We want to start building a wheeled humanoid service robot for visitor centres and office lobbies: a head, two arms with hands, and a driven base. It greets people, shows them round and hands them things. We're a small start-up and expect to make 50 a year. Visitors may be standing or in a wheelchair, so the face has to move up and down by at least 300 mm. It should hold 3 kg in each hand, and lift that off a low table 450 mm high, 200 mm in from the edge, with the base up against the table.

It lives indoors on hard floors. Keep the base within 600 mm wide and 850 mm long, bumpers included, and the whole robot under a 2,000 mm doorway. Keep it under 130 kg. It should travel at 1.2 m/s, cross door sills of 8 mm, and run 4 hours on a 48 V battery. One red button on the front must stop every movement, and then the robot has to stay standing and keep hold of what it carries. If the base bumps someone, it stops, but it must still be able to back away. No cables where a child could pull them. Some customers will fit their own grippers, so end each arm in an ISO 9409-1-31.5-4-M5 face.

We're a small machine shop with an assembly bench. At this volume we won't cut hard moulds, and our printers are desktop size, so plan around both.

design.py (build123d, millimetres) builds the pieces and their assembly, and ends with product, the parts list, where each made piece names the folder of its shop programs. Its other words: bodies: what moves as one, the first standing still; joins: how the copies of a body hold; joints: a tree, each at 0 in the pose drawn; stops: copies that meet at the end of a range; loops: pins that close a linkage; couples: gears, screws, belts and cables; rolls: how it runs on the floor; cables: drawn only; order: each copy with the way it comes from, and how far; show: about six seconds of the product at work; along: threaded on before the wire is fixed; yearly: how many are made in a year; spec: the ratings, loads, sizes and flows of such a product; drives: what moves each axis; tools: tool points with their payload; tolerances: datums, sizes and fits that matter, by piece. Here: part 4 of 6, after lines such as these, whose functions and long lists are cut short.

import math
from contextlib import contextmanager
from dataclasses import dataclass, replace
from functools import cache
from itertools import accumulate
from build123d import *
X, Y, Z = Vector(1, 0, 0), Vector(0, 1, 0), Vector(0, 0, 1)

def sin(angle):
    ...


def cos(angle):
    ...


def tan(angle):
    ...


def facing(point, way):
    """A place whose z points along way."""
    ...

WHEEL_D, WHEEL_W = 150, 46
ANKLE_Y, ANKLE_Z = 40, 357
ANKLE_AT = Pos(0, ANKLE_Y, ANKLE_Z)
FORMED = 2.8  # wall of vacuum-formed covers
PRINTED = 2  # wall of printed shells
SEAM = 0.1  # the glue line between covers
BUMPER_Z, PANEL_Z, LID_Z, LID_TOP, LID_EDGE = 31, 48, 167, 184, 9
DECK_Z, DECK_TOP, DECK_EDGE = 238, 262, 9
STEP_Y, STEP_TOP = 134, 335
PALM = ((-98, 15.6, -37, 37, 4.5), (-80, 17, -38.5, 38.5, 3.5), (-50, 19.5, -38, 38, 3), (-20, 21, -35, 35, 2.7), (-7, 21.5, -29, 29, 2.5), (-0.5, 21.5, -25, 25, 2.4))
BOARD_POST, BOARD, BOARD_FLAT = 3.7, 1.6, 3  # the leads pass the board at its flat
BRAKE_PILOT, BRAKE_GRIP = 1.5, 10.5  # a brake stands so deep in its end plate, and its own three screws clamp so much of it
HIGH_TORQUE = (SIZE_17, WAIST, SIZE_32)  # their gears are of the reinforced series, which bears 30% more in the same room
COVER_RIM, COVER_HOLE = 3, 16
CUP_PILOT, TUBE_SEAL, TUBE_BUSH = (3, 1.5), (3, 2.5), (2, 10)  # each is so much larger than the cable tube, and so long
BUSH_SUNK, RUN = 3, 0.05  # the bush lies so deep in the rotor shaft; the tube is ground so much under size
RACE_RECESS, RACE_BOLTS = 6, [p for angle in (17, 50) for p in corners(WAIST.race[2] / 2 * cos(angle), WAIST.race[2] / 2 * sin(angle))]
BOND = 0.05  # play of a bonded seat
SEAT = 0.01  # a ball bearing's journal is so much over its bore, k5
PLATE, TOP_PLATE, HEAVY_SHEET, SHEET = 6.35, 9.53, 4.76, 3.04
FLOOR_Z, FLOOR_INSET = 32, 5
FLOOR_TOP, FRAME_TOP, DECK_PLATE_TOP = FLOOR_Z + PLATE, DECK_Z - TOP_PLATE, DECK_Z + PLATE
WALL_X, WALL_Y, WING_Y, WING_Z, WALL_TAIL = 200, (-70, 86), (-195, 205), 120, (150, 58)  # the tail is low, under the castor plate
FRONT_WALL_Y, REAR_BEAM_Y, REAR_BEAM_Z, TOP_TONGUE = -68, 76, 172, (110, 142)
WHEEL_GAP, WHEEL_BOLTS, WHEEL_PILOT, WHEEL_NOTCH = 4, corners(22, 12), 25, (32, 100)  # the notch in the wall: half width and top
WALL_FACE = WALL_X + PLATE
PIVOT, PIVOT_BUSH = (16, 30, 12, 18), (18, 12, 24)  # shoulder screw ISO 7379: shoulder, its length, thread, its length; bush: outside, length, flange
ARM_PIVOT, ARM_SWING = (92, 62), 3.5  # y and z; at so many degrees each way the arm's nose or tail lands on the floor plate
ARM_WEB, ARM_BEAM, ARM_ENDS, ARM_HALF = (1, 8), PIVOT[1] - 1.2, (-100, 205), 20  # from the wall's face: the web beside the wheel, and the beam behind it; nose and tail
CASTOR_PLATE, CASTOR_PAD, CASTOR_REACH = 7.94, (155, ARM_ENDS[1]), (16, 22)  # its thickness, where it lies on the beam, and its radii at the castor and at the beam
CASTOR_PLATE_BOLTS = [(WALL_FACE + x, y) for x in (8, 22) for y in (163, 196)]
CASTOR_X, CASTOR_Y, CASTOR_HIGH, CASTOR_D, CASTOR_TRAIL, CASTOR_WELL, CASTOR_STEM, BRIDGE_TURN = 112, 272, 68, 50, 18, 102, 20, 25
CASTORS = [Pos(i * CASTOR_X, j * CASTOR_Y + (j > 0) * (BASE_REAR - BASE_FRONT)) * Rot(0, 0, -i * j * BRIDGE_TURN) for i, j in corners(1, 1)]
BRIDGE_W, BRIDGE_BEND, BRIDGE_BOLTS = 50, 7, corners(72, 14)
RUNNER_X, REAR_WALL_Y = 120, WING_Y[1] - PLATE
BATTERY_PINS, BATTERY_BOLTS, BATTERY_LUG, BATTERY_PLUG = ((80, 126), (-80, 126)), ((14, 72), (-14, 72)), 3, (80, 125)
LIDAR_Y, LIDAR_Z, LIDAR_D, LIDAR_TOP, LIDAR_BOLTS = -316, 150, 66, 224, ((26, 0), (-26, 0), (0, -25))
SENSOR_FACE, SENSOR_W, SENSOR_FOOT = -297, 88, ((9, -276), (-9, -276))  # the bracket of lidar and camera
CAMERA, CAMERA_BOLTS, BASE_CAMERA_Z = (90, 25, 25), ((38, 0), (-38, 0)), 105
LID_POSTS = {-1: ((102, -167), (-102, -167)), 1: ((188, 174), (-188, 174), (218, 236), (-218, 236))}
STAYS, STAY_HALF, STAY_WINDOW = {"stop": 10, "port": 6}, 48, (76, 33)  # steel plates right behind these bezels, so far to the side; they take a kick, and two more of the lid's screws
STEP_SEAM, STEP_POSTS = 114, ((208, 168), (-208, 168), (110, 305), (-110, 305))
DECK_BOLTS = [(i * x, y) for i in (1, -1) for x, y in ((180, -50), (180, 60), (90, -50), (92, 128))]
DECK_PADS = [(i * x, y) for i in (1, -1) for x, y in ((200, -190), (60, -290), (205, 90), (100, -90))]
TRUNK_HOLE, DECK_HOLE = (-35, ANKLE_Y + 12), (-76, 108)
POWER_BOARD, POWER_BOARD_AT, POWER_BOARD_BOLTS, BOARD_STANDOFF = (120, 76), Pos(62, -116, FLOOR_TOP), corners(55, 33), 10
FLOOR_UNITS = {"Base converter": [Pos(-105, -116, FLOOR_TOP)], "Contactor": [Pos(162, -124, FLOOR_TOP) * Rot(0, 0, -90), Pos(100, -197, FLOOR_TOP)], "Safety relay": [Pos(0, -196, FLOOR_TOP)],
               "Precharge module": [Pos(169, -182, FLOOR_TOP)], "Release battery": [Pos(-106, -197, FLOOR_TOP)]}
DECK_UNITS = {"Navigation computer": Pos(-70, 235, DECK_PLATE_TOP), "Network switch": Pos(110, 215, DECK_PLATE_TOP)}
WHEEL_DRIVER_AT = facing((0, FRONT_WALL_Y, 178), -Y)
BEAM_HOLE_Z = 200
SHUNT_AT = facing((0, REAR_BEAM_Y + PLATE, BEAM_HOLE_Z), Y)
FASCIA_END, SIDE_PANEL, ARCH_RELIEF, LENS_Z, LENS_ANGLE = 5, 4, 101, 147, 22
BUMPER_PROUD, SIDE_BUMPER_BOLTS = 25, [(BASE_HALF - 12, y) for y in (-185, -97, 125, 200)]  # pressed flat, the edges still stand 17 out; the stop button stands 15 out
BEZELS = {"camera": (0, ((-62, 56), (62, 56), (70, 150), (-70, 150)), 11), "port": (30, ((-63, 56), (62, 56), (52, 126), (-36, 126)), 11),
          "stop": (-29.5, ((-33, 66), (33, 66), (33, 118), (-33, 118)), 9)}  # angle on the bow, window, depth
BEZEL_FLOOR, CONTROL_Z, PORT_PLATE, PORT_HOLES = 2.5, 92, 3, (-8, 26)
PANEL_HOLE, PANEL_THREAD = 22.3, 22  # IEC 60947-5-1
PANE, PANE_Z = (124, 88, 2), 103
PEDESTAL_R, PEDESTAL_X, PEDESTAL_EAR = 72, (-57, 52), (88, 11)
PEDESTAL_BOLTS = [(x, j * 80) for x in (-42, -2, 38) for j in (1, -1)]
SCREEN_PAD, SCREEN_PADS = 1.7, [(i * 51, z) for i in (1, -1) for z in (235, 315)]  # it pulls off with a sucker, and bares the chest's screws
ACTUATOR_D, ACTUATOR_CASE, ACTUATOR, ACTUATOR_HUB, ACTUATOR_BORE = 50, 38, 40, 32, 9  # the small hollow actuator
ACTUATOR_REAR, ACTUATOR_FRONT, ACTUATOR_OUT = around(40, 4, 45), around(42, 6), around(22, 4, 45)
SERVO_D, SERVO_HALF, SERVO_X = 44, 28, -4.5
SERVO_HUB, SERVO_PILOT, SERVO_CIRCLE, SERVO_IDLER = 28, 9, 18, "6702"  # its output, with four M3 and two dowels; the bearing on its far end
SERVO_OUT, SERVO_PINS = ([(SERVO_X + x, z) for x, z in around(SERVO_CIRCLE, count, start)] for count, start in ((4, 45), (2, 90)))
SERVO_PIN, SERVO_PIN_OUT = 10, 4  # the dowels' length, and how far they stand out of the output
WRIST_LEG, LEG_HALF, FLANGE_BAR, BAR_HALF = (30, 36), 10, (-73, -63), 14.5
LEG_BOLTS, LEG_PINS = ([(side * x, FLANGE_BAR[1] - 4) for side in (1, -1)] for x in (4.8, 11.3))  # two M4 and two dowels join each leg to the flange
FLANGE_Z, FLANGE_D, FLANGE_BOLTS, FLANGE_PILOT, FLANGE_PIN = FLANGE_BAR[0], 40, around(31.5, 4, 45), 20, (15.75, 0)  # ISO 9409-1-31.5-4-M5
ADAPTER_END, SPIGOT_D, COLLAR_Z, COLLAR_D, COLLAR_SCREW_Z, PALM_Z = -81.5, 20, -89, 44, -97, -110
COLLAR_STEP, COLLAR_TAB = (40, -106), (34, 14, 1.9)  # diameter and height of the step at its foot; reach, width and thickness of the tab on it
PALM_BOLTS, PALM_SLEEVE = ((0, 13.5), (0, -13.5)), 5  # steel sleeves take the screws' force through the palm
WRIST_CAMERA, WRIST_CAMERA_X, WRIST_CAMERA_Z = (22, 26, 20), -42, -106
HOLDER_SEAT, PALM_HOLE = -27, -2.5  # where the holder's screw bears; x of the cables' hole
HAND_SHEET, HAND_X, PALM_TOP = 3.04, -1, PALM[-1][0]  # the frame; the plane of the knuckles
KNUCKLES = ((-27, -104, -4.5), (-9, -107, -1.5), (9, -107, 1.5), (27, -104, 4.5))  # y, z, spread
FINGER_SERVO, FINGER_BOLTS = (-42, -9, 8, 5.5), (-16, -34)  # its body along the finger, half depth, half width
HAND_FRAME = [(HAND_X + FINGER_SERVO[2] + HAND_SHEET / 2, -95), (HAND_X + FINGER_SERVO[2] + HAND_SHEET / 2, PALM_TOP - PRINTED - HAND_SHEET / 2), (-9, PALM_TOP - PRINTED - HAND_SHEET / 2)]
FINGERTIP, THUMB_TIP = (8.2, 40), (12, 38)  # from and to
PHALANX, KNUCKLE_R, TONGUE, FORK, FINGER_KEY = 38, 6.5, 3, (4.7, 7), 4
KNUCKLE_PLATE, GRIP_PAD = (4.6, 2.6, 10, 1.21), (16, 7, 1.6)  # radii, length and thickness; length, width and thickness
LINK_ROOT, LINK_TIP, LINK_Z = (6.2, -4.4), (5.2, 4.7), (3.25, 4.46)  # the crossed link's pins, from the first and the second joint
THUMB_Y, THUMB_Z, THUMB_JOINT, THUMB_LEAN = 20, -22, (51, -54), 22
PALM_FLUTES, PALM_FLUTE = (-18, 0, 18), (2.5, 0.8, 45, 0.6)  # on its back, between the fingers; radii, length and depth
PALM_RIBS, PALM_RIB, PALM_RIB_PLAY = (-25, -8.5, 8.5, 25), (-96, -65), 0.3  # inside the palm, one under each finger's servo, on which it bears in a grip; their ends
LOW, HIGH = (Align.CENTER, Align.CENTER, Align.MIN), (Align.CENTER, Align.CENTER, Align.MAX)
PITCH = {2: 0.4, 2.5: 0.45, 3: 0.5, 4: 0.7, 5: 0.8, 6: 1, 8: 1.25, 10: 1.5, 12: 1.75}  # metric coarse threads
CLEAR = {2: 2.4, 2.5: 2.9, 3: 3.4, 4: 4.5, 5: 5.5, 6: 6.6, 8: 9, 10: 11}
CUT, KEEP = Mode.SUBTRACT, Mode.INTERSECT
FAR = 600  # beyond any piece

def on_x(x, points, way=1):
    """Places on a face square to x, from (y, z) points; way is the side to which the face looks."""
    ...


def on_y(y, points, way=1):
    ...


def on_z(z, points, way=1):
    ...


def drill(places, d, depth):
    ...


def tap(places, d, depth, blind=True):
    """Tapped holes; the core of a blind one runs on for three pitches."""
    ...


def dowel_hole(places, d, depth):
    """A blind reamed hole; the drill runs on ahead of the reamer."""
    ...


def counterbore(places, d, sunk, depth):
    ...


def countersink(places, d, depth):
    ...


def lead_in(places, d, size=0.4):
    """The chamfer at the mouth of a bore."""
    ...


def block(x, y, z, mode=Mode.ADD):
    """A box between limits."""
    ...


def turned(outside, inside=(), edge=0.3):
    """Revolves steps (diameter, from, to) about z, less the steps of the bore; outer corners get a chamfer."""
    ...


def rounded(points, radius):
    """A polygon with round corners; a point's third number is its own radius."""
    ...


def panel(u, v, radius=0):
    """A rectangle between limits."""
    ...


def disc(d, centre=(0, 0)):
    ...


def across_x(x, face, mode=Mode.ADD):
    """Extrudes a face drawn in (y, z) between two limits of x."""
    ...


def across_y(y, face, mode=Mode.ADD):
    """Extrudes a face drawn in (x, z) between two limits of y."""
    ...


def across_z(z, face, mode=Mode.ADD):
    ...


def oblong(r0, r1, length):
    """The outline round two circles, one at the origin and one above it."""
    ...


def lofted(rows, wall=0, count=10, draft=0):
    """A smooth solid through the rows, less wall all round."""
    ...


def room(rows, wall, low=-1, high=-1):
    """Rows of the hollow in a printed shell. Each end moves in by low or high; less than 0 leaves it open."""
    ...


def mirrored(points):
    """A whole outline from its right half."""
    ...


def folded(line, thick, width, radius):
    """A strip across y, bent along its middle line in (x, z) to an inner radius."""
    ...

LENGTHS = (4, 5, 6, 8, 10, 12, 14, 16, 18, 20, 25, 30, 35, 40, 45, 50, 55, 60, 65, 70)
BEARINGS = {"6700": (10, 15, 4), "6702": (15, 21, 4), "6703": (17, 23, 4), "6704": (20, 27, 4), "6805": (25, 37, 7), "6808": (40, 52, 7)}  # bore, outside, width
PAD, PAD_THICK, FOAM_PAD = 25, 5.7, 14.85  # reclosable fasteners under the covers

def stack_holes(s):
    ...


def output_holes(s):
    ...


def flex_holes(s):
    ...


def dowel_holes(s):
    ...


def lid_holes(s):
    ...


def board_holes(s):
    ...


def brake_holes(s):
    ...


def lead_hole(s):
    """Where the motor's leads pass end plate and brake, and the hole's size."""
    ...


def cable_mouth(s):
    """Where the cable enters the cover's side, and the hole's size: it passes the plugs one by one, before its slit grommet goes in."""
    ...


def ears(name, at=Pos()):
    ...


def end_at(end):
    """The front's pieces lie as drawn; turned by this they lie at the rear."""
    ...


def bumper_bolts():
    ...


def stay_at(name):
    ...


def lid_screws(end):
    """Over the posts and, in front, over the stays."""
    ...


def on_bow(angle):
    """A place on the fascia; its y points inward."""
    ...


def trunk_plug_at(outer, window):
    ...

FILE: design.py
def make_wrist_servo_output():
    face, axis = -WRIST_LEG[0], (SERVO_X, 0)
    with BuildPart() as output:
        across_y((face, 5.9 - SERVO_HALF), disc(SERVO_HUB, axis))
        across_y((face - 2, face), disc(SERVO_PILOT - 0.02, axis))
        tap(on_y(face, SERVO_OUT, -1), 3, 7.9, False)
        drill(on_y(face, SERVO_PINS, -1), 3 + 2 * SEAT, SERVO_PIN - SERVO_PIN_OUT)
    return output.part


def wrist_leg(end):
    (inner, outer), (sole, top), left, right = WRIST_LEG, FLANGE_BAR, SERVO_X - LEG_HALF, SERVO_X + LEG_HALF
    shank = rounded([(left, 0, 0), (left, sole + 0.5), (BAR_HALF, sole + 0.5), (BAR_HALF, top + 2, 4), (right, top + 12, 8), (right, 0, 0)], 1)
    across_y((end * inner, end * outer), disc(SERVO_HUB, (SERVO_X, 0)) + shank)
    countersink(on_y(end * outer, LEG_BOLTS, end), 4, outer - inner)
    drill(on_y(end * outer, LEG_PINS, end), 3.02, outer - inner)


def make_wrist_drive_leg():
    thick = (-WRIST_LEG[1], -WRIST_LEG[0])
    with BuildPart() as leg:
        wrist_leg(-1)
        across_y(thick, disc(SERVO_PILOT, (SERVO_X, 0)), CUT)
        countersink(on_y(thick[0], SERVO_OUT, -1), 3, thick[1] - thick[0])
        for x, z in SERVO_PINS:  # radial slots, as the pilot centres the leg; they are blind, and so shut the dowels in
            across_y((thick[1] - SERVO_PIN_OUT - 0.3, thick[1]), Pos(x, z - 0.3) * oblong(1.52, 1.52, 0.6), CUT)
    return leg.part


def make_wrist_bearing_leg():
    (_, outside, width), seat = BEARINGS[SERVO_IDLER], on_y(WRIST_LEG[0], [(SERVO_X, 0)], -1)
    with BuildPart() as leg:
        wrist_leg(1)
        drill(seat, outside + 0.01, width + 0.6)
        drill(seat, outside - 3, WRIST_LEG[1] - WRIST_LEG[0])
        lead_in(seat, outside)
    return leg.part


def make_wrist_flange():
    with BuildPart() as flange:
        across_z(FLANGE_BAR, disc(FLANGE_D) + panel((-BAR_HALF, BAR_HALF), (-WRIST_LEG[0], WRIST_LEG[0])))
        face = on_z(FLANGE_Z, [(0, 0)], -1)
        drill(face, FLANGE_PILOT, 3)
        drill(face, 9, 20)
        tap(on_z(FLANGE_Z, FLANGE_BOLTS, -1), 5, FLANGE_BAR[1] - FLANGE_Z, False)
        drill(on_z(FLANGE_Z, [FLANGE_PIN], -1), 5.03, FLANGE_BAR[1] - FLANGE_Z)
        for end in (1, -1):
            tap(on_y(end * WRIST_LEG[0], LEG_BOLTS, end), 4, 9.2)
            dowel_hole(on_y(end * WRIST_LEG[0], LEG_PINS, end), 3 - 2 * SEAT, 4)
    return flange.part


def make_hand_adapter():
    tip = COLLAR_SCREW_Z - 4.5
    with BuildPart() as adapter:
        turned([(SPIGOT_D - 0.03, tip, ADAPTER_END), (FLANGE_D, ADAPTER_END, FLANGE_Z), (FLANGE_PILOT - 0.02, FLANGE_Z, FLANGE_Z + 2.5)], [(9, tip, FLANGE_Z + 2.5)])
        drill(on_z(FLANGE_Z, FLANGE_BOLTS), CLEAR[5], FLANGE_Z - ADAPTER_END)
        drill(on_z(FLANGE_Z, [FLANGE_PIN]), 4.98, FLANGE_Z - ADAPTER_END)
        tap(on_x(SPIGOT_D / 2, [(0, COLLAR_SCREW_Z)]), 5, SPIGOT_D / 2 - 3, False)
    return adapter.part


def make_hand_collar():
    foot = PALM_Z + PALM_TOP
    with BuildPart() as collar:
        turned([(COLLAR_STEP[0], foot, COLLAR_STEP[1]), (COLLAR_D, COLLAR_STEP[1], COLLAR_Z), (COLLAR_D + 6, COLLAR_Z, ADAPTER_END - 0.5)], [(SPIGOT_D, foot, COLLAR_Z + 2), (FLANGE_D + 1, COLLAR_Z + 2, ADAPTER_END - 0.5)], 0.5)
        drill(on_z(COLLAR_Z + 2, PALM_BOLTS), CLEAR[3], COLLAR_Z + 2 - foot)
        counterbore(on_x(COLLAR_D / 2, [(0, COLLAR_SCREW_Z)]), 5, 1.5, COLLAR_D / 2 - 5)
        tap(on_x(-COLLAR_D / 2, [(0, COLLAR_SCREW_Z)], -1), 4, COLLAR_D / 2 - 5, False)
        drill(on_x(-COLLAR_D / 2, [(0, WRIST_CAMERA_Z + 3)], -1), 4.5, COLLAR_D / 2 - 5)  # it passes the camera lead's MMCX plug
    return collar.part


def make_collar_tab():
    # A ring of its own, so that the collar can be turned
    reach, wide, thick = COLLAR_TAB
    with BuildPart() as tab:
        across_z((COLLAR_STEP[1] - thick, COLLAR_STEP[1]), disc(COLLAR_D) + panel((0, reach), (-wide / 2, wide / 2), 4) - disc(COLLAR_STEP[0] + 2 * SEAM))
    return tab.part


# ================================================================ hand; a finger lies along x, bends toward y, and turns about z
def knuckles():
    return [Pos(HAND_X, y, z) * Rot(spread, 0, 0) * Location(Plane((0, 0, 0), x_dir=-Z, z_dir=Y)) for y, z, spread in KNUCKLES]


def thumb_servo_at(toward):
    return Location(Plane((HAND_X, toward * THUMB_Y, THUMB_Z), x_dir=Y * toward, z_dir=Z * toward))


def thumb_joint_at():
    """On the thumb's first link, which reaches out along x."""
    return Location(Plane((THUMB_JOINT[0], 0, THUMB_JOINT[1]), x_dir=(sin(THUMB_LEAN), 0, -cos(THUMB_LEAN)), z_dir=Y))


def finger_bolts(back=0):
    return on_y(-FINGER_SERVO[2] - back, [(x, 0) for x in FINGER_BOLTS], -1)


def link_length():
    return (Vector(PHALANX, 0) + Vector(LINK_TIP) - Vector(LINK_ROOT)).length


def tip_angle(curl):
    """How far the crossed link bends the outer joint."""
    reach = (Rot(0, 0, -curl) * Pos(LINK_ROOT)).position - Vector(PHALANX, 0)
    crank = Vector(LINK_TIP)
    between = math.acos((crank.length ** 2 + reach.length ** 2 - link_length() ** 2) / (2 * crank.length * reach.length))
    return math.degrees(math.atan2(reach.Y, reach.X) % math.tau - between - math.atan2(crank.Y, crank.X))


def make_wrist_camera_holder():
    deep, wide, high = WRIST_CAMERA
    with BuildPart() as holder:
        across_x((WRIST_CAMERA_X - deep, -15), panel((-wide / 2 - 1.7, wide / 2 + 1.7), (WRIST_CAMERA_Z, WRIST_CAMERA_Z + high + 1.7), 2))
        across_z((-FAR, FAR), disc(COLLAR_D), CUT)
        across_z((COLLAR_Z - 0.3, FAR), disc(COLLAR_D + 6.6), CUT)
        block((-FAR, WRIST_CAMERA_X), (-wide / 2 - SEAM, wide / 2 + SEAM), (-FAR, WRIST_CAMERA_Z + high + SEAM), CUT)
        counterbore(on_x(WRIST_CAMERA_X, [(0, COLLAR_SCREW_Z)], -1), 4, HOLDER_SEAT - WRIST_CAMERA_X, 22)
        block((WRIST_CAMERA_X, 0), (-1.7, 1.7), (-FAR, WRIST_CAMERA_Z + 3.2), CUT)
    return holder.part


def make_wrist_camera():
    """It looks toward the fingers."""
    deep, wide, high = WRIST_CAMERA
    with BuildPart() as camera:
        Box(deep, wide, high, align=LOW)
        drill(on_z(0, [(0, 6), (0, -6)], -1), 8.5, 1)
    return camera.part


def make_hand_frame():
    with BuildPart() as frame:
        folded(HAND_FRAME, HAND_SHEET, 60, HAND_SHEET)
        across_x((-FAR, FAR), rounded(mirrored([(30, -FAR), (30, -60), (17, -40), (17, 10)]), 0), KEEP)
        drill([at * bolt for at in [*knuckles(), thumb_servo_at(1), thumb_servo_at(-1)] for bolt in finger_bolts(HAND_SHEET)], CLEAR[2], HAND_SHEET)
        tap(on_z(PALM_TOP - PRINTED, PALM_BOLTS), 3, HAND_SHEET, False)
        drill([Pos(PALM_HOLE, 0, 0)], 7, 10)
    return frame.part


def make_hand_controller():
    with BuildPart() as controller:
        Box(22, 34, 6, align=LOW)
    return controller.part


def make_palm(toward):
    *flute, deep = PALM_FLUTE
    with BuildPart() as flutes:
        for y in PALM_FLUTES:
            across_x((0, FAR), Pos(y, PALM[0][0]) * oblong(*flute))
        add(lofted(room(PALM, deep)), mode=CUT)
    (low, high), crest = PALM_RIB, HAND_X - FINGER_SERVO[2] - PALM_RIB_PLAY
    with BuildPart() as hollow:
        add(lofted(room(PALM, PRINTED - 0.2, -1, PRINTED)))
        for y in PALM_RIBS:  # a ramp leads each rib over the frame and the servos
            across_y((y - PRINTED / 2, y + PRINTED / 2), rounded([(-FAR, low), (crest - 1.5, low), (crest, low + 3), (crest, high), (-FAR, high)], 0), CUT)
    with BuildPart() as palm:
        add(lofted(PALM))
        add(flutes.part, mode=CUT)
        add(hollow.part, mode=CUT)
        across_z((THUMB_Z - FORK[1] - 0.6, THUMB_Z + FORK[1] + 0.6), panel((-FAR, 4), (toward * 9, toward * FAR), 2), CUT)
        drill(on_z(0, PALM_BOLTS), PALM_SLEEVE + 2 * SEAM, 5)
        drill([Pos(PALM_HOLE, 0, 0)], 7.5, 5)
        drill(on_z(0, [(HAND_X, toward * THUMB_Y)]), 6, 10)  # the thumb's key goes in here
    return palm.part


def make_palm_sleeve():
    with BuildPart() as sleeve:
        turned([(PALM_SLEEVE, -PRINTED, 0)], [(3.2, -PRINTED, 0)], 0)
    return sleeve.part


def make_finger_servo_case():
    start, end, deep, half = FINGER_SERVO
    with BuildPart() as case:
        across_x((start, end), panel((-deep, deep), (-half, half), 1.5))
        across_z((-TONGUE, TONGUE), panel((end, 0), (-6, 6)) + disc(12) + disc(4, LINK_ROOT) - disc(7.05))
        across_z((TONGUE, FORK[0] - 0.15), disc(2, LINK_ROOT))
        tap(finger_bolts(), 2, 4)
    return case.part


def key_hole(play):
    half = (FINGER_KEY + play) / 2
    across_z((-FAR, FAR), panel((-half, half), (-half, half)), CUT)


def knuckle_plate_outline(gap=0):
    root, tip, long, _ = KNUCKLE_PLATE
    return Rot(0, 0, -90) * oblong(root + gap, tip + gap, long)


def make_knuckle_plate():
    """Two of them take the servo's torque from the key, and spread it along the printed fork."""
    with BuildPart() as plate:
        across_z((0, KNUCKLE_PLATE[3]), knuckle_plate_outline())
        key_hole(SEAM)
    return plate.part


def knuckle_seats():
    key_hole(3 * SEAM)
    for side in (1, -1):
        across_z((side * (FORK[1] - KNUCKLE_PLATE[3]), side * FAR), knuckle_plate_outline(1.5 * SEAM), CUT)


def make_finger_servo_output():
    with BuildPart() as hub:
        Cylinder(3.5, 2 * FORK[0] - 0.4)
        key_hole(-0.02)
    return hub.part


def make_finger_key():
    with BuildPart() as key:
        Box(FINGER_KEY, FINGER_KEY, 2 * FORK[1])
    return key.part


def fingertip(start, long, half):
    """The rounded end of a digit, which curls a little."""
    rows = ((0, 0, 6, half), (0.35, 0.6, 5.8, half - 0.4), (0.65, 2.6, 5.2, half - 1), (0.9, 5.4, 4, half - 2.2), (1, 6.8, 1.6, 1.7))
    return Solid.make_loft([Wire.make_ellipse(deep, wide, Plane((start + share * (long - start), drop, 0), x_dir=Y, z_dir=X)) for share, drop, deep, wide in rows])


def grip_pad_at(start, long):
    """On the inside of a fingertip, looking out."""
    return Pos(start + 0.58 * (long - start), 6) * Rot(0, 0, 9.5) * facing((0, 0, 0), Y)


def grip_pad_seat(start, long):
    with Locations(grip_pad_at(start, long)):
        Box(GRIP_PAD[0] + 0.3, 20, 8, align=LOW, mode=CUT)


def make_grip_pad():
    long, wide, thick = GRIP_PAD
    with BuildPart() as pad:
        across_z((0, thick), panel((-long / 2, long / 2), (-wide / 2, wide / 2), 3))
        fillet(pad.edges().group_by(Axis.Z)[-1], 1)
    return pad.part


def make_proximal_phalanx():
    with BuildPart() as phalanx:
        across_z((-FORK[1], FORK[1]), Rot(0, 0, -90) * oblong(KNUCKLE_R, KNUCKLE_R - 0.7, PHALANX))
        fillet(phalanx.edges().filter_by(Plane.XY), 1.5)
        for x in ((-FAR, 11), (PHALANX - 11, FAR)):
            block(x, (-FAR, FAR), (-FORK[0], FORK[0]), CUT)
        across_z((TONGUE - 0.05, FORK[0]), panel((0, PHALANX), (-4.5, FAR)) + panel((0, 17), (-FAR, FAR)), CUT)  # the link's slot
        knuckle_seats()
        across_z((-FAR, FAR), disc(2 + BOND, (PHALANX, 0)), CUT)
    return phalanx.part


def make_distal_phalanx():
    with BuildPart() as phalanx:
        across_z((-TONGUE, TONGUE), disc(10.4) + disc(5.2, LINK_TIP) + panel((0, 10), (-4.8, 4.8)))
        across_z((-FORK[0] + 0.25, -TONGUE), disc(8))
        across_z((TONGUE, FORK[0] - 0.25), disc(3.4))
        add(fingertip(*FINGERTIP, 6.2))
        grip_pad_seat(*FINGERTIP)
        across_z((-FAR, FAR), disc(2.2), CUT)
        across_z((-FAR, FAR), disc(2 + BOND, LINK_TIP), CUT)
    return phalanx.part


def make_finger_link():
    long = link_length()
    with BuildPart() as link:
        across_z(LINK_Z, panel((0, long), (-1.6, 0.9)) + disc(4.6) + disc(4.6, (long, 0)))
        drill(on_z(LINK_Z[1], [(0, 0), (long, 0)]), 2.2, LINK_Z[1] - LINK_Z[0])
    return link.part


def make_thumb_metacarpal():
    start, end, deep, half = FINGER_SERVO
    joint = thumb_joint_at()
    sections = ((start - 18, 7, 7), (start - 8, 11, 8.2), (start + 6, 11.2, 8.5), (end - 0.5, 10, 7.5))
    with BuildPart() as link:
        add(joint * Solid.make_loft([(Plane.YZ.offset(x) * panel((-a, a), (-b, b), 4.5)).outer_wire() for x, a, b in sections], ruled=True))
        across_z((-FORK[1], FORK[1]), Rot(0, 0, -90) * oblong(KNUCKLE_R, KNUCKLE_R - 0.2, 25))
        block((-FAR, 10.5), (-FAR, FAR), (-FORK[0], FORK[0]), CUT)
        knuckle_seats()
        add(joint * Solid.extrude(Plane.YZ.offset(start - 5) * panel((-deep, deep + 0.3), (-half - 0.2, half + 0.2), 1.2), X * FAR), mode=CUT)
        counterbore([joint * at for at in finger_bolts(6)], 2, 4.5, 6)
        drill([joint * facing((start - 2.5, deep + 6, 0), Y)], 3.5, 8)  # for the servo's lead
    return link.part


def make_thumb_phalanx():
    with BuildPart() as phalanx:
        across_z((-FORK[1], FORK[1]), Rot(0, 0, -90) * oblong(KNUCKLE_R, KNUCKLE_R - 0.3, 10))
        fillet(phalanx.edges().filter_by(Plane.XY), 1.5)
        add(fingertip(*THUMB_TIP, 6.8))
        grip_pad_seat(*THUMB_TIP)
        block((-FAR, 10.3), (-FAR, FAR), (-FORK[0], FORK[0]), CUT)
        knuckle_seats()
    return phalanx.part


# ================================================================ putting it together
PIECES, PLACES, BODIES, MOTORS = {}, {}, {"base": []}, {}
JOINS, JOINTS, STOPS, DRIVES, COUPLES, LOOPS, CABLES = ([] for _ in range(7))
ORDER = [[]]  # the steps of the product, then those of the groups being built aside
SILVER, WHITE, DARK, BLACK, LILAC, VIOLET = "#a4a5a7 paint", "#d2d3d6 paint", "#3b3c3f paint", "#19191b paint", "#8a72d8 paint", "#8f63f5 plastic"
ANODISED, BLACK_ANODISED = "#a9abae aluminium", "#1d1d20 aluminium"
AL, STRONG_AL, SHEET_AL, STEEL = "aluminium 6061-T6", "aluminium 7075-T6", "aluminium 5052-H32", "mild steel S235"


def listed(vector):
    return [round(v, 4) + 0 for v in vector]


def point(frame, *where):
    return listed((frame * Pos(*where)).position)


def heading(frame, way):
    return listed((frame * Pos(Vector(way))).position - frame.position)


def made(name, material, finish):
    PIECES[name] = {"folder": name.lower().replace(" ", "_"), "material": material, "finish": finish}
    return name


def bought(name, what, finish=None, grams=None, material=None, threads=None, **more):
    words = {"bought": what, "finish": finish, "grams": grams, "material": material, "threads": threads, **more}
    PIECES[name] = {key: value for key, value in words.items() if value}
    return name


def threads(places, d, depth, male=False):
    return [{"male": male, "d": d, "pitch": PITCH[d], "from": point(at, 0, 0, 0), "to": point(at, 0, 0, -depth)} for at in places]


def copy(name, body, at):
    PLACES.setdefault(name, []).append(at)
    BODIES.setdefault(body, []).append(f"{name}-{len(PLACES[name])}")
    return BODIES[body][-1]


def put(copies, frame, way, travel=60):
    ORDER[-1].append({"put": list(copies), "from": heading(frame, way), "travel": travel} if ORDER[-1] else {"put": list(copies)})


def fit(name, body, at, way=Z, travel=60, **joins):
    """One copy in a step of its own; joins name the copies that it is glued, pressed or welded to."""
    new = copy(name, body, at)
    put([new], at, way, travel)
    join(new, **joins)
    return new


def join(new, **joins):
    for kind, others in joins.items():
        JOINS.extend([new, other, kind] for other in ([others] if isinstance(others, str) else others))


@contextmanager
def aside(name, frame, way, travel=100):
    """What is put within is built on the bench, and then goes in as one."""
    ORDER.append([])
    yield
    steps = ORDER.pop()
    ORDER[-1].append({"group": name, "steps": steps})
    first = all("group" in step for step in ORDER[-1])
    ORDER[-1].append({"put": ["@" + name], **({} if first else {"from": heading(frame, way), "travel": travel})})


def screws(kind, d, length, body, frame, places, lock="thread lock"):
    """Machine screws are locked, unless they have a lock nut; on ABS, which thread lock cracks, by a nylon patch."""
    standard, size = {"Cap": ("ISO4762", "M"), "Countersunk": ("ISO10642", "M"), "Tapping": ("TAPPING", "")}[kind]
    name = bought(f"{kind} screw {size}{d:g}x{length:g}" + f", {lock}" * bool(size and lock), f"{standard} {size}{d:g}x{length:g}", "blackened steel")
    put([copy(name, body, frame * at) for at in places], frame * places[0], Z, length + 2)


def longest(most):
    return max(length for length in LENGTHS if length <= most)


def standoffs(d, length, body, frame, places):
    name = bought(f"Standoff M{d}x{length:g}", f"male-female hexagon standoff M{d} x {length:g} + {d + 2}", "zinc steel", material="steel",
                  threads=threads([Pos()], d, d + 2, True) + threads([Pos(0, 0, length)], d, min(2.5 * d, length - 1)))
    put([copy(name, body, frame * at) for at in places], frame * places[0], Z, d + 4)


def pads(body, frame, places, on, thick=PAD_THICK):
    name, grams = {PAD_THICK: ("Cover fastener", 2), FOAM_PAD: ("Foam-backed cover fastener", 3), SCREEN_PAD: ("Screen fastener", 1)}[thick]
    bought(name, f"reclosable mushroom fastener pair{' on foam' * (thick == FOAM_PAD)} 25 x 25 x {thick:g}, self-adhesive", "black plastic", grams, "polyolefin")
    new = [copy(name, body, frame * at) for at in places]
    put(new, frame * places[0], Z, 10)
    for pad in new:
        join(pad, glue=on)
    return new


def pin(d, length, body, at, way=Z, **joins):
    fit(bought(f"Pin {d}x{length}", f"ISO2338 {d}x{length}", "bright steel"), body, at, way, length + 2, **joins)


def grommet(hole, long, body, at, into):
    name = bought(f"Grommet {hole:g}x{long:g}", f"slit rubber grommet for a hole of {hole:g}", "black rubber", round(hole * (long + 2) / 300, 1), "EPDM rubber")
    fit(name, body, at, Z, long + 1, press=into)


def bearing(number, at, inner_body, outer_body, way):
    bore, outside, width = BEARINGS[number]
    what, grams = f"ball bearing {number}-2RS, {bore} x {outside} x {width}", (outside ** 2 - bore ** 2) * width / 220
    rings = [copy(bought(f"Bearing {number} {ring} ring", what, "bright steel", round(grams * share, 1), "bearing steel"), body, at)
             for ring, body, share in (("inner", inner_body, 0.35), ("outer", outer_body, 0.65))]
    put(rings, at, way, 40)
    return rings


def hinge(name, on, moves, frame, axis, limits=None, **more):
    JOINTS.append({"name": name, "type": "hinge", "on": on, "moves": moves, "at": point(frame, 0, 0, 0), "axis": heading(frame, axis), **({"range": list(limits)} if limits else {}), **more})

def driven(name, by, rated, peak, speed, brake):
    DRIVES.append({"joint": name, "by": list(by), "rated": rated, "peak": peak, "speed": speed, "brake": brake})


def gear_set(s):
    return f"strain wave reducer, large-bore {'short cup' if s.cup < 20 else 'cup'} set of size {s.size}{', reinforced' * (s in HIGH_TORQUE)}, {s.ratio} to 1, peak {s.peak:g} N m"


def fit_output(name, s, at, out, housing, output, dowelled):
    """Bearing, dowels, flexspline and cable tube. The dowels are pressed in first, while the ring's back can lie on the anvil."""
    outside, mass = s.race[0] if s.race else s.d, (s.d / 60) ** 2
    rollers, grams = f"bolted crossed roller bearing {s.tube[0]} x {outside} x {s.bearing} for strain wave size {s.size}, sealed", (outside / 60) ** 2 * s.bearing
    with aside(f"{name} output", at, -Z, s.length):
        inner = copy(bought(f"Output ring {s.kind}", rollers, "bright steel", round(grams * 7.6), "bearing steel",
                            threads(on_z(0, output_holes(s), -1), s.output[0], s.bearing) + threads(on_z(s.bearing, flex_holes(s)), s.flex[0], s.bearing)), output, out)
        put([inner, copy(bought(f"Roller ring {s.kind.removesuffix(' short')}", rollers, "bright steel", round(grams * 6.5), "bearing steel"), housing, at)], at, Z)
        for p in dowel_holes(s) if dowelled else ():
            pin(s.dowel, longest(dowelled + min(s.bearing - 2.5, 10)), output, out * Pos(*p, -dowelled), -Z, press=inner)
        cup = fit(bought(f"Flexspline {s.kind}", gear_set(s), "bright steel", round(mass * (12 + s.cup)), "alloy steel"), output, out * Pos(0, 0, s.bearing), Z, 10)
        screws("Cap", s.flex[0], longest(s.flex[2] + s.bearing - 1.5), output, out, on_z(s.bearing + s.flex[2], flex_holes(s)))
        tube = fit(made(f"Cable tube {s.kind}", "stainless steel 304", "stainless steel"), output, at, Z, s.motor_z, press=inner)
    if s.race:
        screws("Cap", s.bolts[0], longest(s.bearing - s.seat + 2 * s.bolts[0]), housing, at, on_z(s.seat, RACE_BOLTS, -1))
    return cup, tube


def fit_motor(name, s, at, housing):
    """The motor unit with its brake. The stack's flanges are shut with anaerobic sealant as its screws go in."""
    rotor, motor, n, mass = f"{name} rotor", at * Pos(0, 0, s.motor_z), s.size, (s.d / 60) ** 2
    behind, tube, seat = motor * Pos(0, 0, s.brake_z + s.brake[1]), s.tube[0], s.bearing + RACE_RECESS if s.race else s.seat
    frameless = f"frameless torque motor {s.motor[0]} x {s.motor[1]}, bore {s.motor[4]}, {s.torque} N m, 48 V"
    brake = f"thin spring-applied brake {s.brake[2]} N m, 24 V, splined hub, bore {s.balls[0]}, {s.brake[0]} x {s.brake[1]}"
    with aside(f"{name} motor", at, Z, s.length):
        case = fit(made(f"Motor housing {s.name}", AL, BLACK_ANODISED), housing, motor)
        stator = fit(bought(f"Stator {s.name}", frameless, "copper", round(s.motor[0] ** 2 * (s.motor[1] + 8) / 500), "laminated steel and copper"), housing, motor * Pos(0, 0, s.stack[0]), Z, 30, glue=case)
        front = bearing(s.journal, motor * Pos(0, 0, s.spigot + 1), rotor, housing, Z)
        with aside(f"{name} shaft", at, Z, s.cover[2]):
            shaft = fit(made(f"Rotor shaft {s.name}", "alloy steel 42CrMo4", "bright steel"), rotor, motor)
            fit(bought(f"Tube seal {tube}", f"rotary lip seal {tube} x {tube + TUBE_SEAL[0]} x {TUBE_SEAL[1]}, FKM", "black rubber", tube / 40, "FKM rubber"), rotor, motor * Pos(0, 0, 0.3 - s.spline), -Z, 5, press=shaft)
            fit(bought(f"Tube bush {tube}", f"wrapped composite bush {tube} x {tube + TUBE_BUSH[0]} x {TUBE_BUSH[1]}", "grey steel", tube / 4, "steel strip with a PTFE lining"),
                rotor, behind * Pos(0, 0, 0.3 - BUSH_SUNK - TUBE_BUSH[1]), Z, 15, press=shaft)
            magnets = fit(bought(f"Rotor {s.name}", frameless, "nickel", round(s.motor[0] ** 2 * (s.motor[1] + 2) / 850), "steel ring with neodymium magnets"), rotor, motor * Pos(0, 0, s.stack[0]), Z, 50, glue=shaft)
            rear = bearing(s.journal, motor * Pos(0, 0, s.rear_bearing), rotor, housing, Z)
        plug = fit(bought(f"Wave generator {s.kind}", gear_set(s), "bright steel", round(mass * s.spline * 7), "bearing steel"), rotor, motor, -Z, 20, press=shaft)
        plate = fit(made(f"End plate {n}", AL, BLACK_ANODISED), housing, motor * Pos(0, 0, s.housing), Z, 40)
        fit(bought(f"Lead sleeve {n}", "silicone sleeving for the motor's leads", "white plastic", 0.1, "silicone rubber"), housing, motor * Pos(lead_hole(s)[0], 0, s.brake_z), Z, 10, press=plate)
        disc = copy(bought(f"Brake disc {n}", brake, "grey steel", round(mass * 5), "steel"), rotor, motor * Pos(0, 0, s.brake_z))
        posts = threads(on_z(s.brake[1] + BOARD_POST, board_holes(s)), s.board[2], 3 * s.board[2])
        put([copy(bought(f"Brake {n}", brake, "zinc steel", round(s.brake[0] ** 2 * s.brake[1] / 290), "steel", posts), housing, motor * Pos(0, 0, s.brake_z)), disc], at, Z, 25)
        screws("Cap", s.board[2], longest(s.brake_z + BRAKE_GRIP - s.housing + 1.5), housing, motor, on_z(s.brake_z + BRAKE_GRIP, brake_holes(s)))
        fit(bought(f"Motor encoder ring {n}", f"magnetic encoder ring {s.balls[0] + 14}, bore {s.balls[0]}, absolute 17 bit", "black rubber", round(s.balls[0] / 5), "steel"), rotor, behind, Z, 10, glue=shaft)
    join(shaft, press=[front[0], rear[0], disc])
    join(case, press=front[1])
    screws("Cap", s.bolts[0], longest(s.motor_z - seat + 1.5 * s.bolts[0] + 1.5), housing, at, on_z(seat, stack_holes(s), -1))
    return plug, (stator, magnets)


def joint_drive(name, s, at, out, housing, output, axis, limits, speed, reverse=False, dowelled=0):
    """Builds a drive on its link's ring. at, out: the output face, as the housing and the output are turned;
    axis: +1 or -1 along the drive; reverse: the housing is on the link that moves; dowelled: how far two dowels stand out of the output."""
    rotor, motor, n = f"{name} rotor", at * Pos(0, 0, s.motor_z), s.size
    fit(bought(f"Circular spline {s.kind}", gear_set(s), "grey steel", round((s.d / 60) ** 2 * s.spline * 10.5), "cast iron"), housing, at * Pos(0, 0, s.bearing + s.cup), Z, 20)
    if s.race:  # its bearing covers the heads of the stack's screws
        (plug, by), (cup, tube) = fit_motor(name, s, at, housing), fit_output(name, s, at, out, housing, output, dowelled)
    else:
        (cup, tube), (plug, by) = fit_output(name, s, at, out, housing, output, dowelled), fit_motor(name, s, at, housing)
    fit(bought(f"Output encoder ring {n}", f"magnetic encoder ring {s.balls[0] + 6}, bore {s.tube[0]}, absolute 17 bit", "black rubber", round(s.balls[0] / 10), "steel"),
        output, motor * Pos(0, 0, s.brake_z + s.brake[1]), Z, 10, glue=tube)
    fit(made("Arm drive board" if n < 30 else "Leg drive board", "FR4", "green"), housing, motor * Pos(0, 0, s.board_z), Z, 10)
    screws("Cap", s.board[2], longest(BOARD + 2.3 * s.board[2]), housing, motor, on_z(s.board_z + BOARD, board_holes(s)))
    cover = fit(made(f"Drive cover {n}", AL, BLACK_ANODISED), housing, motor * Pos(0, 0, s.housing), Z, 40)
    grommet(cable_mouth(s)[1], s.cover[1] + 0.2, housing, motor * facing((-s.cover[0] / 2, 0, cable_mouth(s)[0]), -X), cover)
    if not s.trunnion:
        grommet(COVER_HOLE, s.cover[1], housing, motor * Pos(0, 0, s.cover[2]), cover)
    screws("Cap", s.lid[0], longest(COVER_RIM + s.lid[2] + 2.2 * s.lid[0]), housing, motor, on_z(s.housing + s.lid[2] + COVER_RIM, lid_holes(s)))
    hinge(name, *((output, housing) if reverse else (housing, output)), at, Z * axis, limits)
    hinge(rotor, housing, rotor, at, Z * axis)
    COUPLES.append({"follows": rotor, "drive": name, "ratio": s.ratio if reverse else -s.ratio, "between": [plug, cup], "unit": True})
    driven(name, by, s.rated, s.peak, speed, True)
    MOTORS[name] = (s, motor, housing)
    return cover


def idler(s, at, cover, housing, other):
    """The second bearing of a forked joint, on the trunnion of the drive's cover."""
    rings = bearing(s.trunnion[0], at * Pos(0, 0, s.length + s.trunnion[1]), housing, other, Z)
    join(cover, press=rings[0])


def output_screws(s, at, body, thick, sunk=None):
    reach = thick - (sunk or 0)
    screws("Countersunk" if sunk is None else "Cap", s.output[0], longest(reach + s.bearing - 0.5), body, at, on_z(-reach, output_holes(s), -1))


def unit(name, what, grams, body, at):
    new = fit(bought(name, what, "#2b2c30 paint", grams, "cased electronics"), body, at, Z, 20)
    screws("Cap", 4, 6 if body == "torso" else 8, body, Pos(), [ear * Pos(0, 0, 2) for ear in ears(name, at)])
    return new


def actuator(joint, rear, out, housing, output, way=Z):
    """The small hollow actuator; rear is its back face, and out the same as its output is turned."""
    what = "hollow servo actuator 50 x 40, 48 V, strain wave 100 to 1, 7 N m, with driver, brake, release input and absolute encoders"
    case = copy(bought("Actuator case", what, BLACK_ANODISED, 235, "aluminium", threads(on_z(0, ACTUATOR_REAR, -1), 4, 7) + threads(on_z(ACTUATOR_CASE, ACTUATOR_FRONT), 3, 7)), housing, rear)
    hub = copy(bought("Actuator output", what, "bright steel", 45, "steel", threads(on_z(ACTUATOR, ACTUATOR_OUT), 4, 9.9)), output, out)
    put([case, hub], rear, way, 30)
    driven(joint, (case, hub), 7, 18, 120 if joint.startswith("neck") else 200, True)
    return case


def cable(d, *legs):
    """Each leg is a body, its frame and corners in it; the corners are rounded."""
    spots = [(body, (frame * Pos(p)).position) for body, frame, *points in legs for p in points]
    spans = [q - p for (_, p), (_, q) in zip(spots, spots[1:])]
    turns = [0, *(tan(a.get_angle(b) / 2) * 3.2 * d for a, b in zip(spans, spans[1:])), 0]
    through = [[spots[0][0], listed(spots[0][1]), listed(spans[0].normalized())]]
    for k, (body, here) in enumerate(spots[1:-1], 1):
        back = min(turns[k], *(0.98 * spans[i].length * turns[k] / (turns[i] + turns[i + 1] or 1) for i in (k - 1, k)))
        ways = [span.normalized() for span in spans[k - 1:k + 1]]
        through += [[body, listed(here + way * by), listed(way)] for way, by in zip(ways, (-back, back) if back > 0.3 else (0,))]
    through.append([spots[-1][0], listed(spots[-1][1]), listed(spans[-1].normalized())])
    CABLES.append({"d": d, "finish": "black rubber", "through": through})


HERE, CHASSIS = Pos(), "#26272a paint"
WHEELS, TOOLS = [], []


def build_chassis():
    steel = lambda name, at, way, **joins: fit(made(name, STEEL, CHASSIS), "base", at, way, 40, **joins)
    floor = steel("Floor plate", HERE, Z)
    walls = [steel("Side wall", Pos(x, 0, 0), Z, weld=floor) for x in (WALL_X, -WALL_FACE)]  # welded from the inside: the wheel arms swing outside
    front = steel("Front wall", HERE, -Y, weld=[floor, *walls])
    runners = [steel("Battery runner", Pos(x, 0, 0), Z, weld=[floor, front]) for x in (RUNNER_X, -RUNNER_X)]
    steel("Rear wall", HERE, Y, weld=[floor, *runners])
    beam = steel("Rear beam", HERE, Y, weld=walls)
    top = steel("Top plate", HERE, Z, weld=[*walls, front, beam])
    for name in STAYS:
        steel("Fascia stay", stay_at(name), Z, weld=floor)
    grommet(32, 9.5, "base", facing((*TRUNK_HOLE, FRAME_TOP), -Z), top)
    for side in (1, -1):
        grommet(28, PLATE, "base", facing((side * DECK_HOLE[0], REAR_BEAM_Y + PLATE, BEAM_HOLE_Z), Y), beam)
    return floor


def build_running_gear(floor):
    motor = "hub servo motor wheel 150 x 46, 48 V 200 W, 10 N m, with encoder and parking brake"
    for side, word in ((1, "left"), (-1, "right")):
        name, carrier = f"{word} wheel", f"{word} wheel arm"
        at, pivot = facing((side * (WALL_FACE + ARM_WEB[1]), 0, WHEEL_D / 2), X * side) * Rot(0, 0, 90), facing((side * WALL_FACE, *ARM_PIVOT), X * side)
        with aside(carrier, HERE, Vector(side, 0, 0.2).normalized(), 80):  # it comes in over the floor plate
            arm = fit(made(f"{word.title()} wheel arm", STRONG_AL, BLACK_ANODISED), carrier, Pos(side * WALL_FACE, 0))
            for place in (Pos(0, 0, ARM_WEB[0]) * Rot(180, 0, 0), Pos(0, 0, ARM_BEAM)):
                fit(bought("Pivot bush", "flanged composite bush 16 x 18 x 12, flange 24", "grey steel", 6, "steel strip with a PTFE lining"), carrier, pivot * place, Z, 15, press=arm)
            pair = [copy(bought("Wheel stator", motor, "grey steel", 1900, "steel", threads(on_z(0, WHEEL_BOLTS, -1), 6, 8)), carrier, at),
                    copy(bought("Drive wheel", motor, "#343436 plastic", 1700, "aluminium with a polyurethane tyre"), name, at)]
            put(pair, at, Z, 30)
            screws("Cap", 6, 14, carrier, at, on_z(ARM_WEB[0] - ARM_WEB[1], WHEEL_BOLTS, -1))
        fit(bought("Pivot screw", "shoulder screw 16 x 30, M12, ISO 7379, 12.9", "blackened steel", 98, "alloy steel 12.9", threads([Pos(0, 0, -4)], PIVOT[2], PIVOT[3] - 4, True)), "base", pivot, Z, 50)
        fit(bought("Nut M12, thread lock", "ISO4032 M12", "zinc steel"), "base", pivot * Pos(0, 0, -PLATE) * Rot(180, 0, 0), Z, 13)
        hinge(carrier, "base", carrier, pivot, Z * side, (-ARM_SWING, ARM_SWING), holds_by="load")
        STOPS.extend({"joint": carrier, "at": angle, "between": [arm, floor]} for angle in (-ARM_SWING, ARM_SWING))
        hinge(name, carrier, name, at, Z * side)
        driven(name, pair, 10, 30, 1075, True)
        WHEELS.append([name, pair[1]])
    castor = "twin wheel stem castor 50, M10, 60 kg"
    for at, word, trail in zip(CASTORS, ("left rear", "left front", "right rear", "right front"), (0, 180, 0, 0)):
        swivel, name, rear = Pos(at.position) * Rot(0, 0, trail), f"{word} castor", at.position.Y > 0
        axle, side = swivel * facing((0, CASTOR_TRAIL, CASTOR_D / 2), X), math.copysign(1, at.position.X)
        body, top = (word.replace("rear", "wheel arm"), CASTOR_HIGH + CASTOR_PLATE) if rear else ("base", CASTOR_HIGH + HEAVY_SHEET)
        with aside(name, HERE, Z):
            if rear:
                fit(made("Castor plate", "structural steel S355", CHASSIS), body, Pos(0, 0, top - CASTOR_PLATE / 2) * Rot(0, 90 - 90 * side, 0))
            else:
                fit(made("Castor bridge", "structural steel S355", CHASSIS), body, at)
            parts = [copy(bought("Castor stem", castor, "zinc steel", 60, "steel", threads([Pos(0, 0, CASTOR_HIGH + CASTOR_STEM)], 10, CASTOR_STEM, True)), body, at),
                     copy(bought("Castor fork", castor, "black plastic", 60, "polyamide"), name, swivel), copy(bought("Castor wheels", castor, "black plastic", 90, "polyamide"), f"{name} wheels", axle)]
            put(parts, HERE, -Z, 22)
            fit(bought("Lock nut M10", "ISO7040 M10", "zinc steel"), body, at * Pos(0, 0, top), Z, 17)
        if rear:
            screws("Cap", 6, 20, body, HERE, on_z(top, [(side * x, y) for x, y in CASTOR_PLATE_BOLTS]))
        else:
            screws("Cap", 5, 10, body, at, on_z(FLOOR_TOP + HEAVY_SHEET, BRIDGE_BOLTS))
        hinge(name, body, name, swivel, Z)
        hinge(f"{name} wheels", name, f"{name} wheels", axle, Z)
        WHEELS.append([f"{name} wheels", parts[2]])


def depth_camera(body, at):
    return fit(bought("Depth camera", "stereo depth camera 90 x 25 x 25, USB 3, 5 V 2.5 W", "#101012 paint", 75, "aluminium"), body, at, Z, 15)


def build_base_electrics():
    for end in (-1, 1):
        fit(bought("Bumper edge", "safety bumper edge 17 high and 30 deep, 22 deep when pressed flat, curved to order, 24 V, 2 NC", "#a9aaad plastic", 480, "TPE on an aluminium rail"), "base", end_at(end), -Y, 40)
        screws("Cap", 4, 8, "base", end_at(end), on_z(FLOOR_TOP + 3, bumper_bolts()))
        for p in LID_POSTS[end]:
            fit(made("Lid post", AL, "aluminium"), "base", Pos(*p, FLOOR_TOP), Z, 20)
        screws("Countersunk", 4, 16, "base", HERE, on_z(FLOOR_Z, LID_POSTS[end], -1))
    for side, hand in ((1, "Left"), (-1, "Right")):
        fit(bought(f"{hand} bumper edge", "safety bumper edge 17 high and 30 deep, 22 deep when pressed flat, 415 long, rail relieved to order, 24 V, 2 NC", "#a9aaad plastic", 270, "TPE on an aluminium rail"), "base", HERE, X * side, 40)
        screws("Cap", 4, 8, "base", HERE, on_z(FLOOR_TOP + 3, [(side * x, y) for x, y in SIDE_BUMPER_BOLTS]))
    for name, what, grams in (("Base converter", "DC-DC converter 48 V to 24 V 240 W", 620), ("Contactor", "DC contactor 48 V 100 A with two mirror contacts, coil 24 V", 380),
                              ("Safety relay", "configurable two-channel safety relay 24 V, with three input circuits, a reset input and four timed outputs", 220),
                              ("Precharge module", "precharge module 48 V with its own relay, a resistor of 4.7 ohm 25 W and an output that is ready under 6 V across it, coil 24 V", 70),
                              ("Release battery", "lithium iron phosphate buffer battery 24 V 1 Ah, 3 A, with charger, BMS protection, fuse and thermistor", 330)):
        for at in FLOOR_UNITS[name]:
            unit(name, what, grams, "base", at)
    standoffs(3, BOARD_STANDOFF, "base", POWER_BOARD_AT, on_z(0, POWER_BOARD_BOLTS))
    fit(made("Power board", "FR4", "green"), "base", POWER_BOARD_AT * Pos(0, 0, BOARD_STANDOFF), Z, 10)
    screws("Cap", 3, 6, "base", POWER_BOARD_AT, on_z(BOARD_STANDOFF + BOARD, POWER_BOARD_BOLTS))
    unit("Wheel driver", "two-channel servo driver 48 V, 2 x 15 A, CAN, with brake outputs, release input, safe torque off, safe direction and safely limited speed", 480, "base", WHEEL_DRIVER_AT)
    unit("Shunt regulator", "shunt regulator with braking resistor 2 ohm and dump input, 48 V, clamps at 58 V", 150, "base", SHUNT_AT)
    camera = facing((0, SENSOR_FACE, BASE_CAMERA_Z), -Y)
    with aside("base camera", HERE, Z):
        bracket = fit(made("Sensor bracket", SHEET_AL, "aluminium"), "base", Rot(0, 0, 90))
        grommet(14, 3, "base", facing((0, SENSOR_FACE + SHEET, BASE_CAMERA_Z), Y), bracket)
        depth_camera("base", camera)
        screws("Cap", 3, 8, "base", camera, on_z(5, CAMERA_BOLTS))
    screws("Cap", 5, 8, "base", HERE, on_z(FLOOR_TOP + SHEET, SENSOR_FOOT))


def panel_thread(depth, male=False):
    return [{"male": male, "d": PANEL_THREAD, "pitch": 1, "from": [0, 0, 0], "to": [0, 0, -depth]}]


def panel_control(name, what, finish, grams, at, thick, nut=None, body="base"):
    fit(bought(name, what, finish, grams, "metal and polyamide", panel_thread(12, True)), body, at, Z, 30)
    fit(nut or bought("Panel nut", "panel nut M22 x 1", "nickel", 5, "brass", panel_thread(3)), body, at * Pos(0, 0, -thick), -Z, 25)


def build_base_covers():
    """Battery and covers go on last, and so come off first."""
    fit(bought("Battery", "lithium iron phosphate battery 48 V 30 Ah, with BMS protection, fuse and thermistor", "#23324a paint", 15500, "steel case with cells"), "base", HERE, Y, 460)
    screws("Cap", 5, 8, "base", HERE, on_y(WING_Y[1] + BATTERY_LUG, BATTERY_BOLTS))
    for end, word in ((-1, "Front"), (1, "Rear")):
        with aside(f"{word.lower()} cover", HERE, Y * end, 400):
            lid = fit(made(f"{word} lid", "ABS", WHITE), "base", HERE)
            fascia = fit(made(f"{word} fascia", "ABS", "#303036 paint" if end < 0 else "#55565a paint"), "base", end_at(end), -Z, 20, glue=lid)
            for side, hand in ((1, "Left"), (-1, "Right")):
                fit(made(f"{hand} {word.lower()} panel", "ABS", WHITE), "base", HERE, X * side, 20, glue=[lid, fascia])
            if end < 0:
                for side, hand in ((1, "Left"), (-1, "Right")):
                    lens = fit(made(f"{hand} base lens", "acrylic", "#9d86f5 plastic"), "base", HERE, Vector(side * 0.7, -0.7, 0), 20, glue=[lid, fascia])
                    at = Pos(0, 0, (LENS_Z + LID_Z) / 2) * Rot(0, 90 - 90 * side, 0)
                    fit(bought("Base light strip", "flexible LED strip 24 V 2 W, violet, self-adhesive", "white plastic", 6, "silicone"), "base", at, Vector(-0.7, 0.7, 0), 15, glue=lens)
                frames = {name: on_bow(angle) for name, (angle, *_) in BEZELS.items()}
                bezels = {name: fit(made(f"{name.title()} bezel", "resin", "#303036 paint"), "base", at, Y, 25, glue=fascia) for name, at in frames.items()}
                behind = frames["camera"] * facing((0, BEZELS["camera"][2] + BEZEL_FLOOR, PANE_Z), Y)
                fit(made("Camera window", "acrylic", "#45474a plastic"), "base", behind, Z, 10, glue=bezels["camera"])
                panel_control("Stop button", "emergency stop button 22 mm, mushroom 38, twist release", "#d8404a plastic", 35, frames["stop"] * facing((0, BEZELS["stop"][2], CONTROL_Z), -Y), BEZEL_FLOOR,
                              bought("Stop contact block", "contact block for the stop button, 2 NC, 24 V 2 A", "grey plastic", 25, "polyamide", panel_thread(12)))
                for u, name, what in zip(PORT_HOLES, ("Charging socket", "Power switch"), ("charging socket 3 pole, 58 V 10 A, M22", "latching push switch 22 mm, 48 V 2 A")):
                    panel_control(name, what, "#1b1b1d plastic", 25, frames["port"] * facing((u, BEZELS["port"][2] - PORT_PLATE, CONTROL_Z), -Y), BEZEL_FLOOR + PORT_PLATE)
        screws("Countersunk", 3, 10, "base", HERE, on_z(LID_TOP, lid_screws(end)), "nylon patch")
    lidar = Pos(0, LIDAR_Y, LIDAR_Z)
    fit(bought("Lidar", "2D lidar scanner, 24 V 3 W, Ethernet", "#1b1b1d plastic", 210, "polycarbonate"), "base", lidar, Z, 100)
    screws("Cap", 3, 8, "base", lidar, on_z(5, LIDAR_BOLTS))


def build_deck():
    with aside("deck", HERE, Z, 10):
        plate = fit(made("Deck plate", SHEET_AL, BLACK_ANODISED), "base", HERE)
        posts = [fit(made("Step post", AL, "aluminium"), "base", Pos(*p, DECK_PLATE_TOP), Z, 10) for p in STEP_POSTS]
        screws("Countersunk", 4, 16, "base", HERE, on_z(DECK_Z, STEP_POSTS, -1))
        grommet(22, PLATE, "base", Pos(*DECK_HOLE, DECK_PLATE_TOP), plate)
    screws("Cap", 6, 14, "base", HERE, on_z(DECK_PLATE_TOP, DECK_BOLTS))
    fit(made("Pedestal", AL, "#3e3f43 aluminium"), "base", ANKLE_AT, Z, 20)
    screws("Cap", 8, 20, "base", Pos(0, ANKLE_Y), on_z(DECK_Z + PEDESTAL_EAR[1], PEDESTAL_BOLTS))
    unit("Navigation computer", "fanless navigation computer 24 V 35 W with IMU", 1100, "base", DECK_UNITS["Navigation computer"])
    unit("Network switch", "Ethernet switch with Wi-Fi, 24 V 6 W", 240, "base", DECK_UNITS["Network switch"])
    return plate, posts


def build_deck_covers(plate, posts):
    held = pads("base", HERE, on_z(DECK_PLATE_TOP, DECK_PADS), plate, FOAM_PAD)
    cover = copy(made("Deck cover", "ABS", SILVER), "base", HERE)
    ORDER[-1].append({"put": [cover], "path": [[0, 0, 5], [0, -480, 0]]})
    join(cover, glue=held)
    held = [pad for post, p in zip(posts, STEP_POSTS) for pad in pads("base", HERE, on_z(STEP_TOP - FORMED - PAD_THICK, [p]), post)]
    with aside("rear step", HERE, Z, 100):
        cover = fit(made("Step cover", "ABS", SILVER), "base", HERE, glue=held)
        left = fit(made("Left tower half", "resin", SILVER), "base", HERE, Z, 20, glue=cover)
        fit(made("Right tower half", "resin", SILVER), "base", HERE, Z, 20, glue=[cover, left])


def clip_trunk(body, frame, x, heights, window, plate):
    fit(bought("Trunk plug", "keyed latching in-line connector pair, 4 x 20 A and 12 signal contacts of 3 A, self-adhesive", "black plastic", 14, "polyamide"), body, frame * trunk_plug_at(-x, window), -X, 15, glue=plate)
    for at in on_x(x, [(0, z) for z in heights], -1):
        fit(bought("Cable clip", "self-adhesive cable saddle 16 x 5", "black plastic", 1, "polyamide"), body, frame * at * Rot(0, 0, 90), Z, 10, glue=plate)


def fit_webs(name, body, frame, webs):
    return [fit(made(name, AL, ANODISED), body, frame * at, Z, 30) for at in webs]
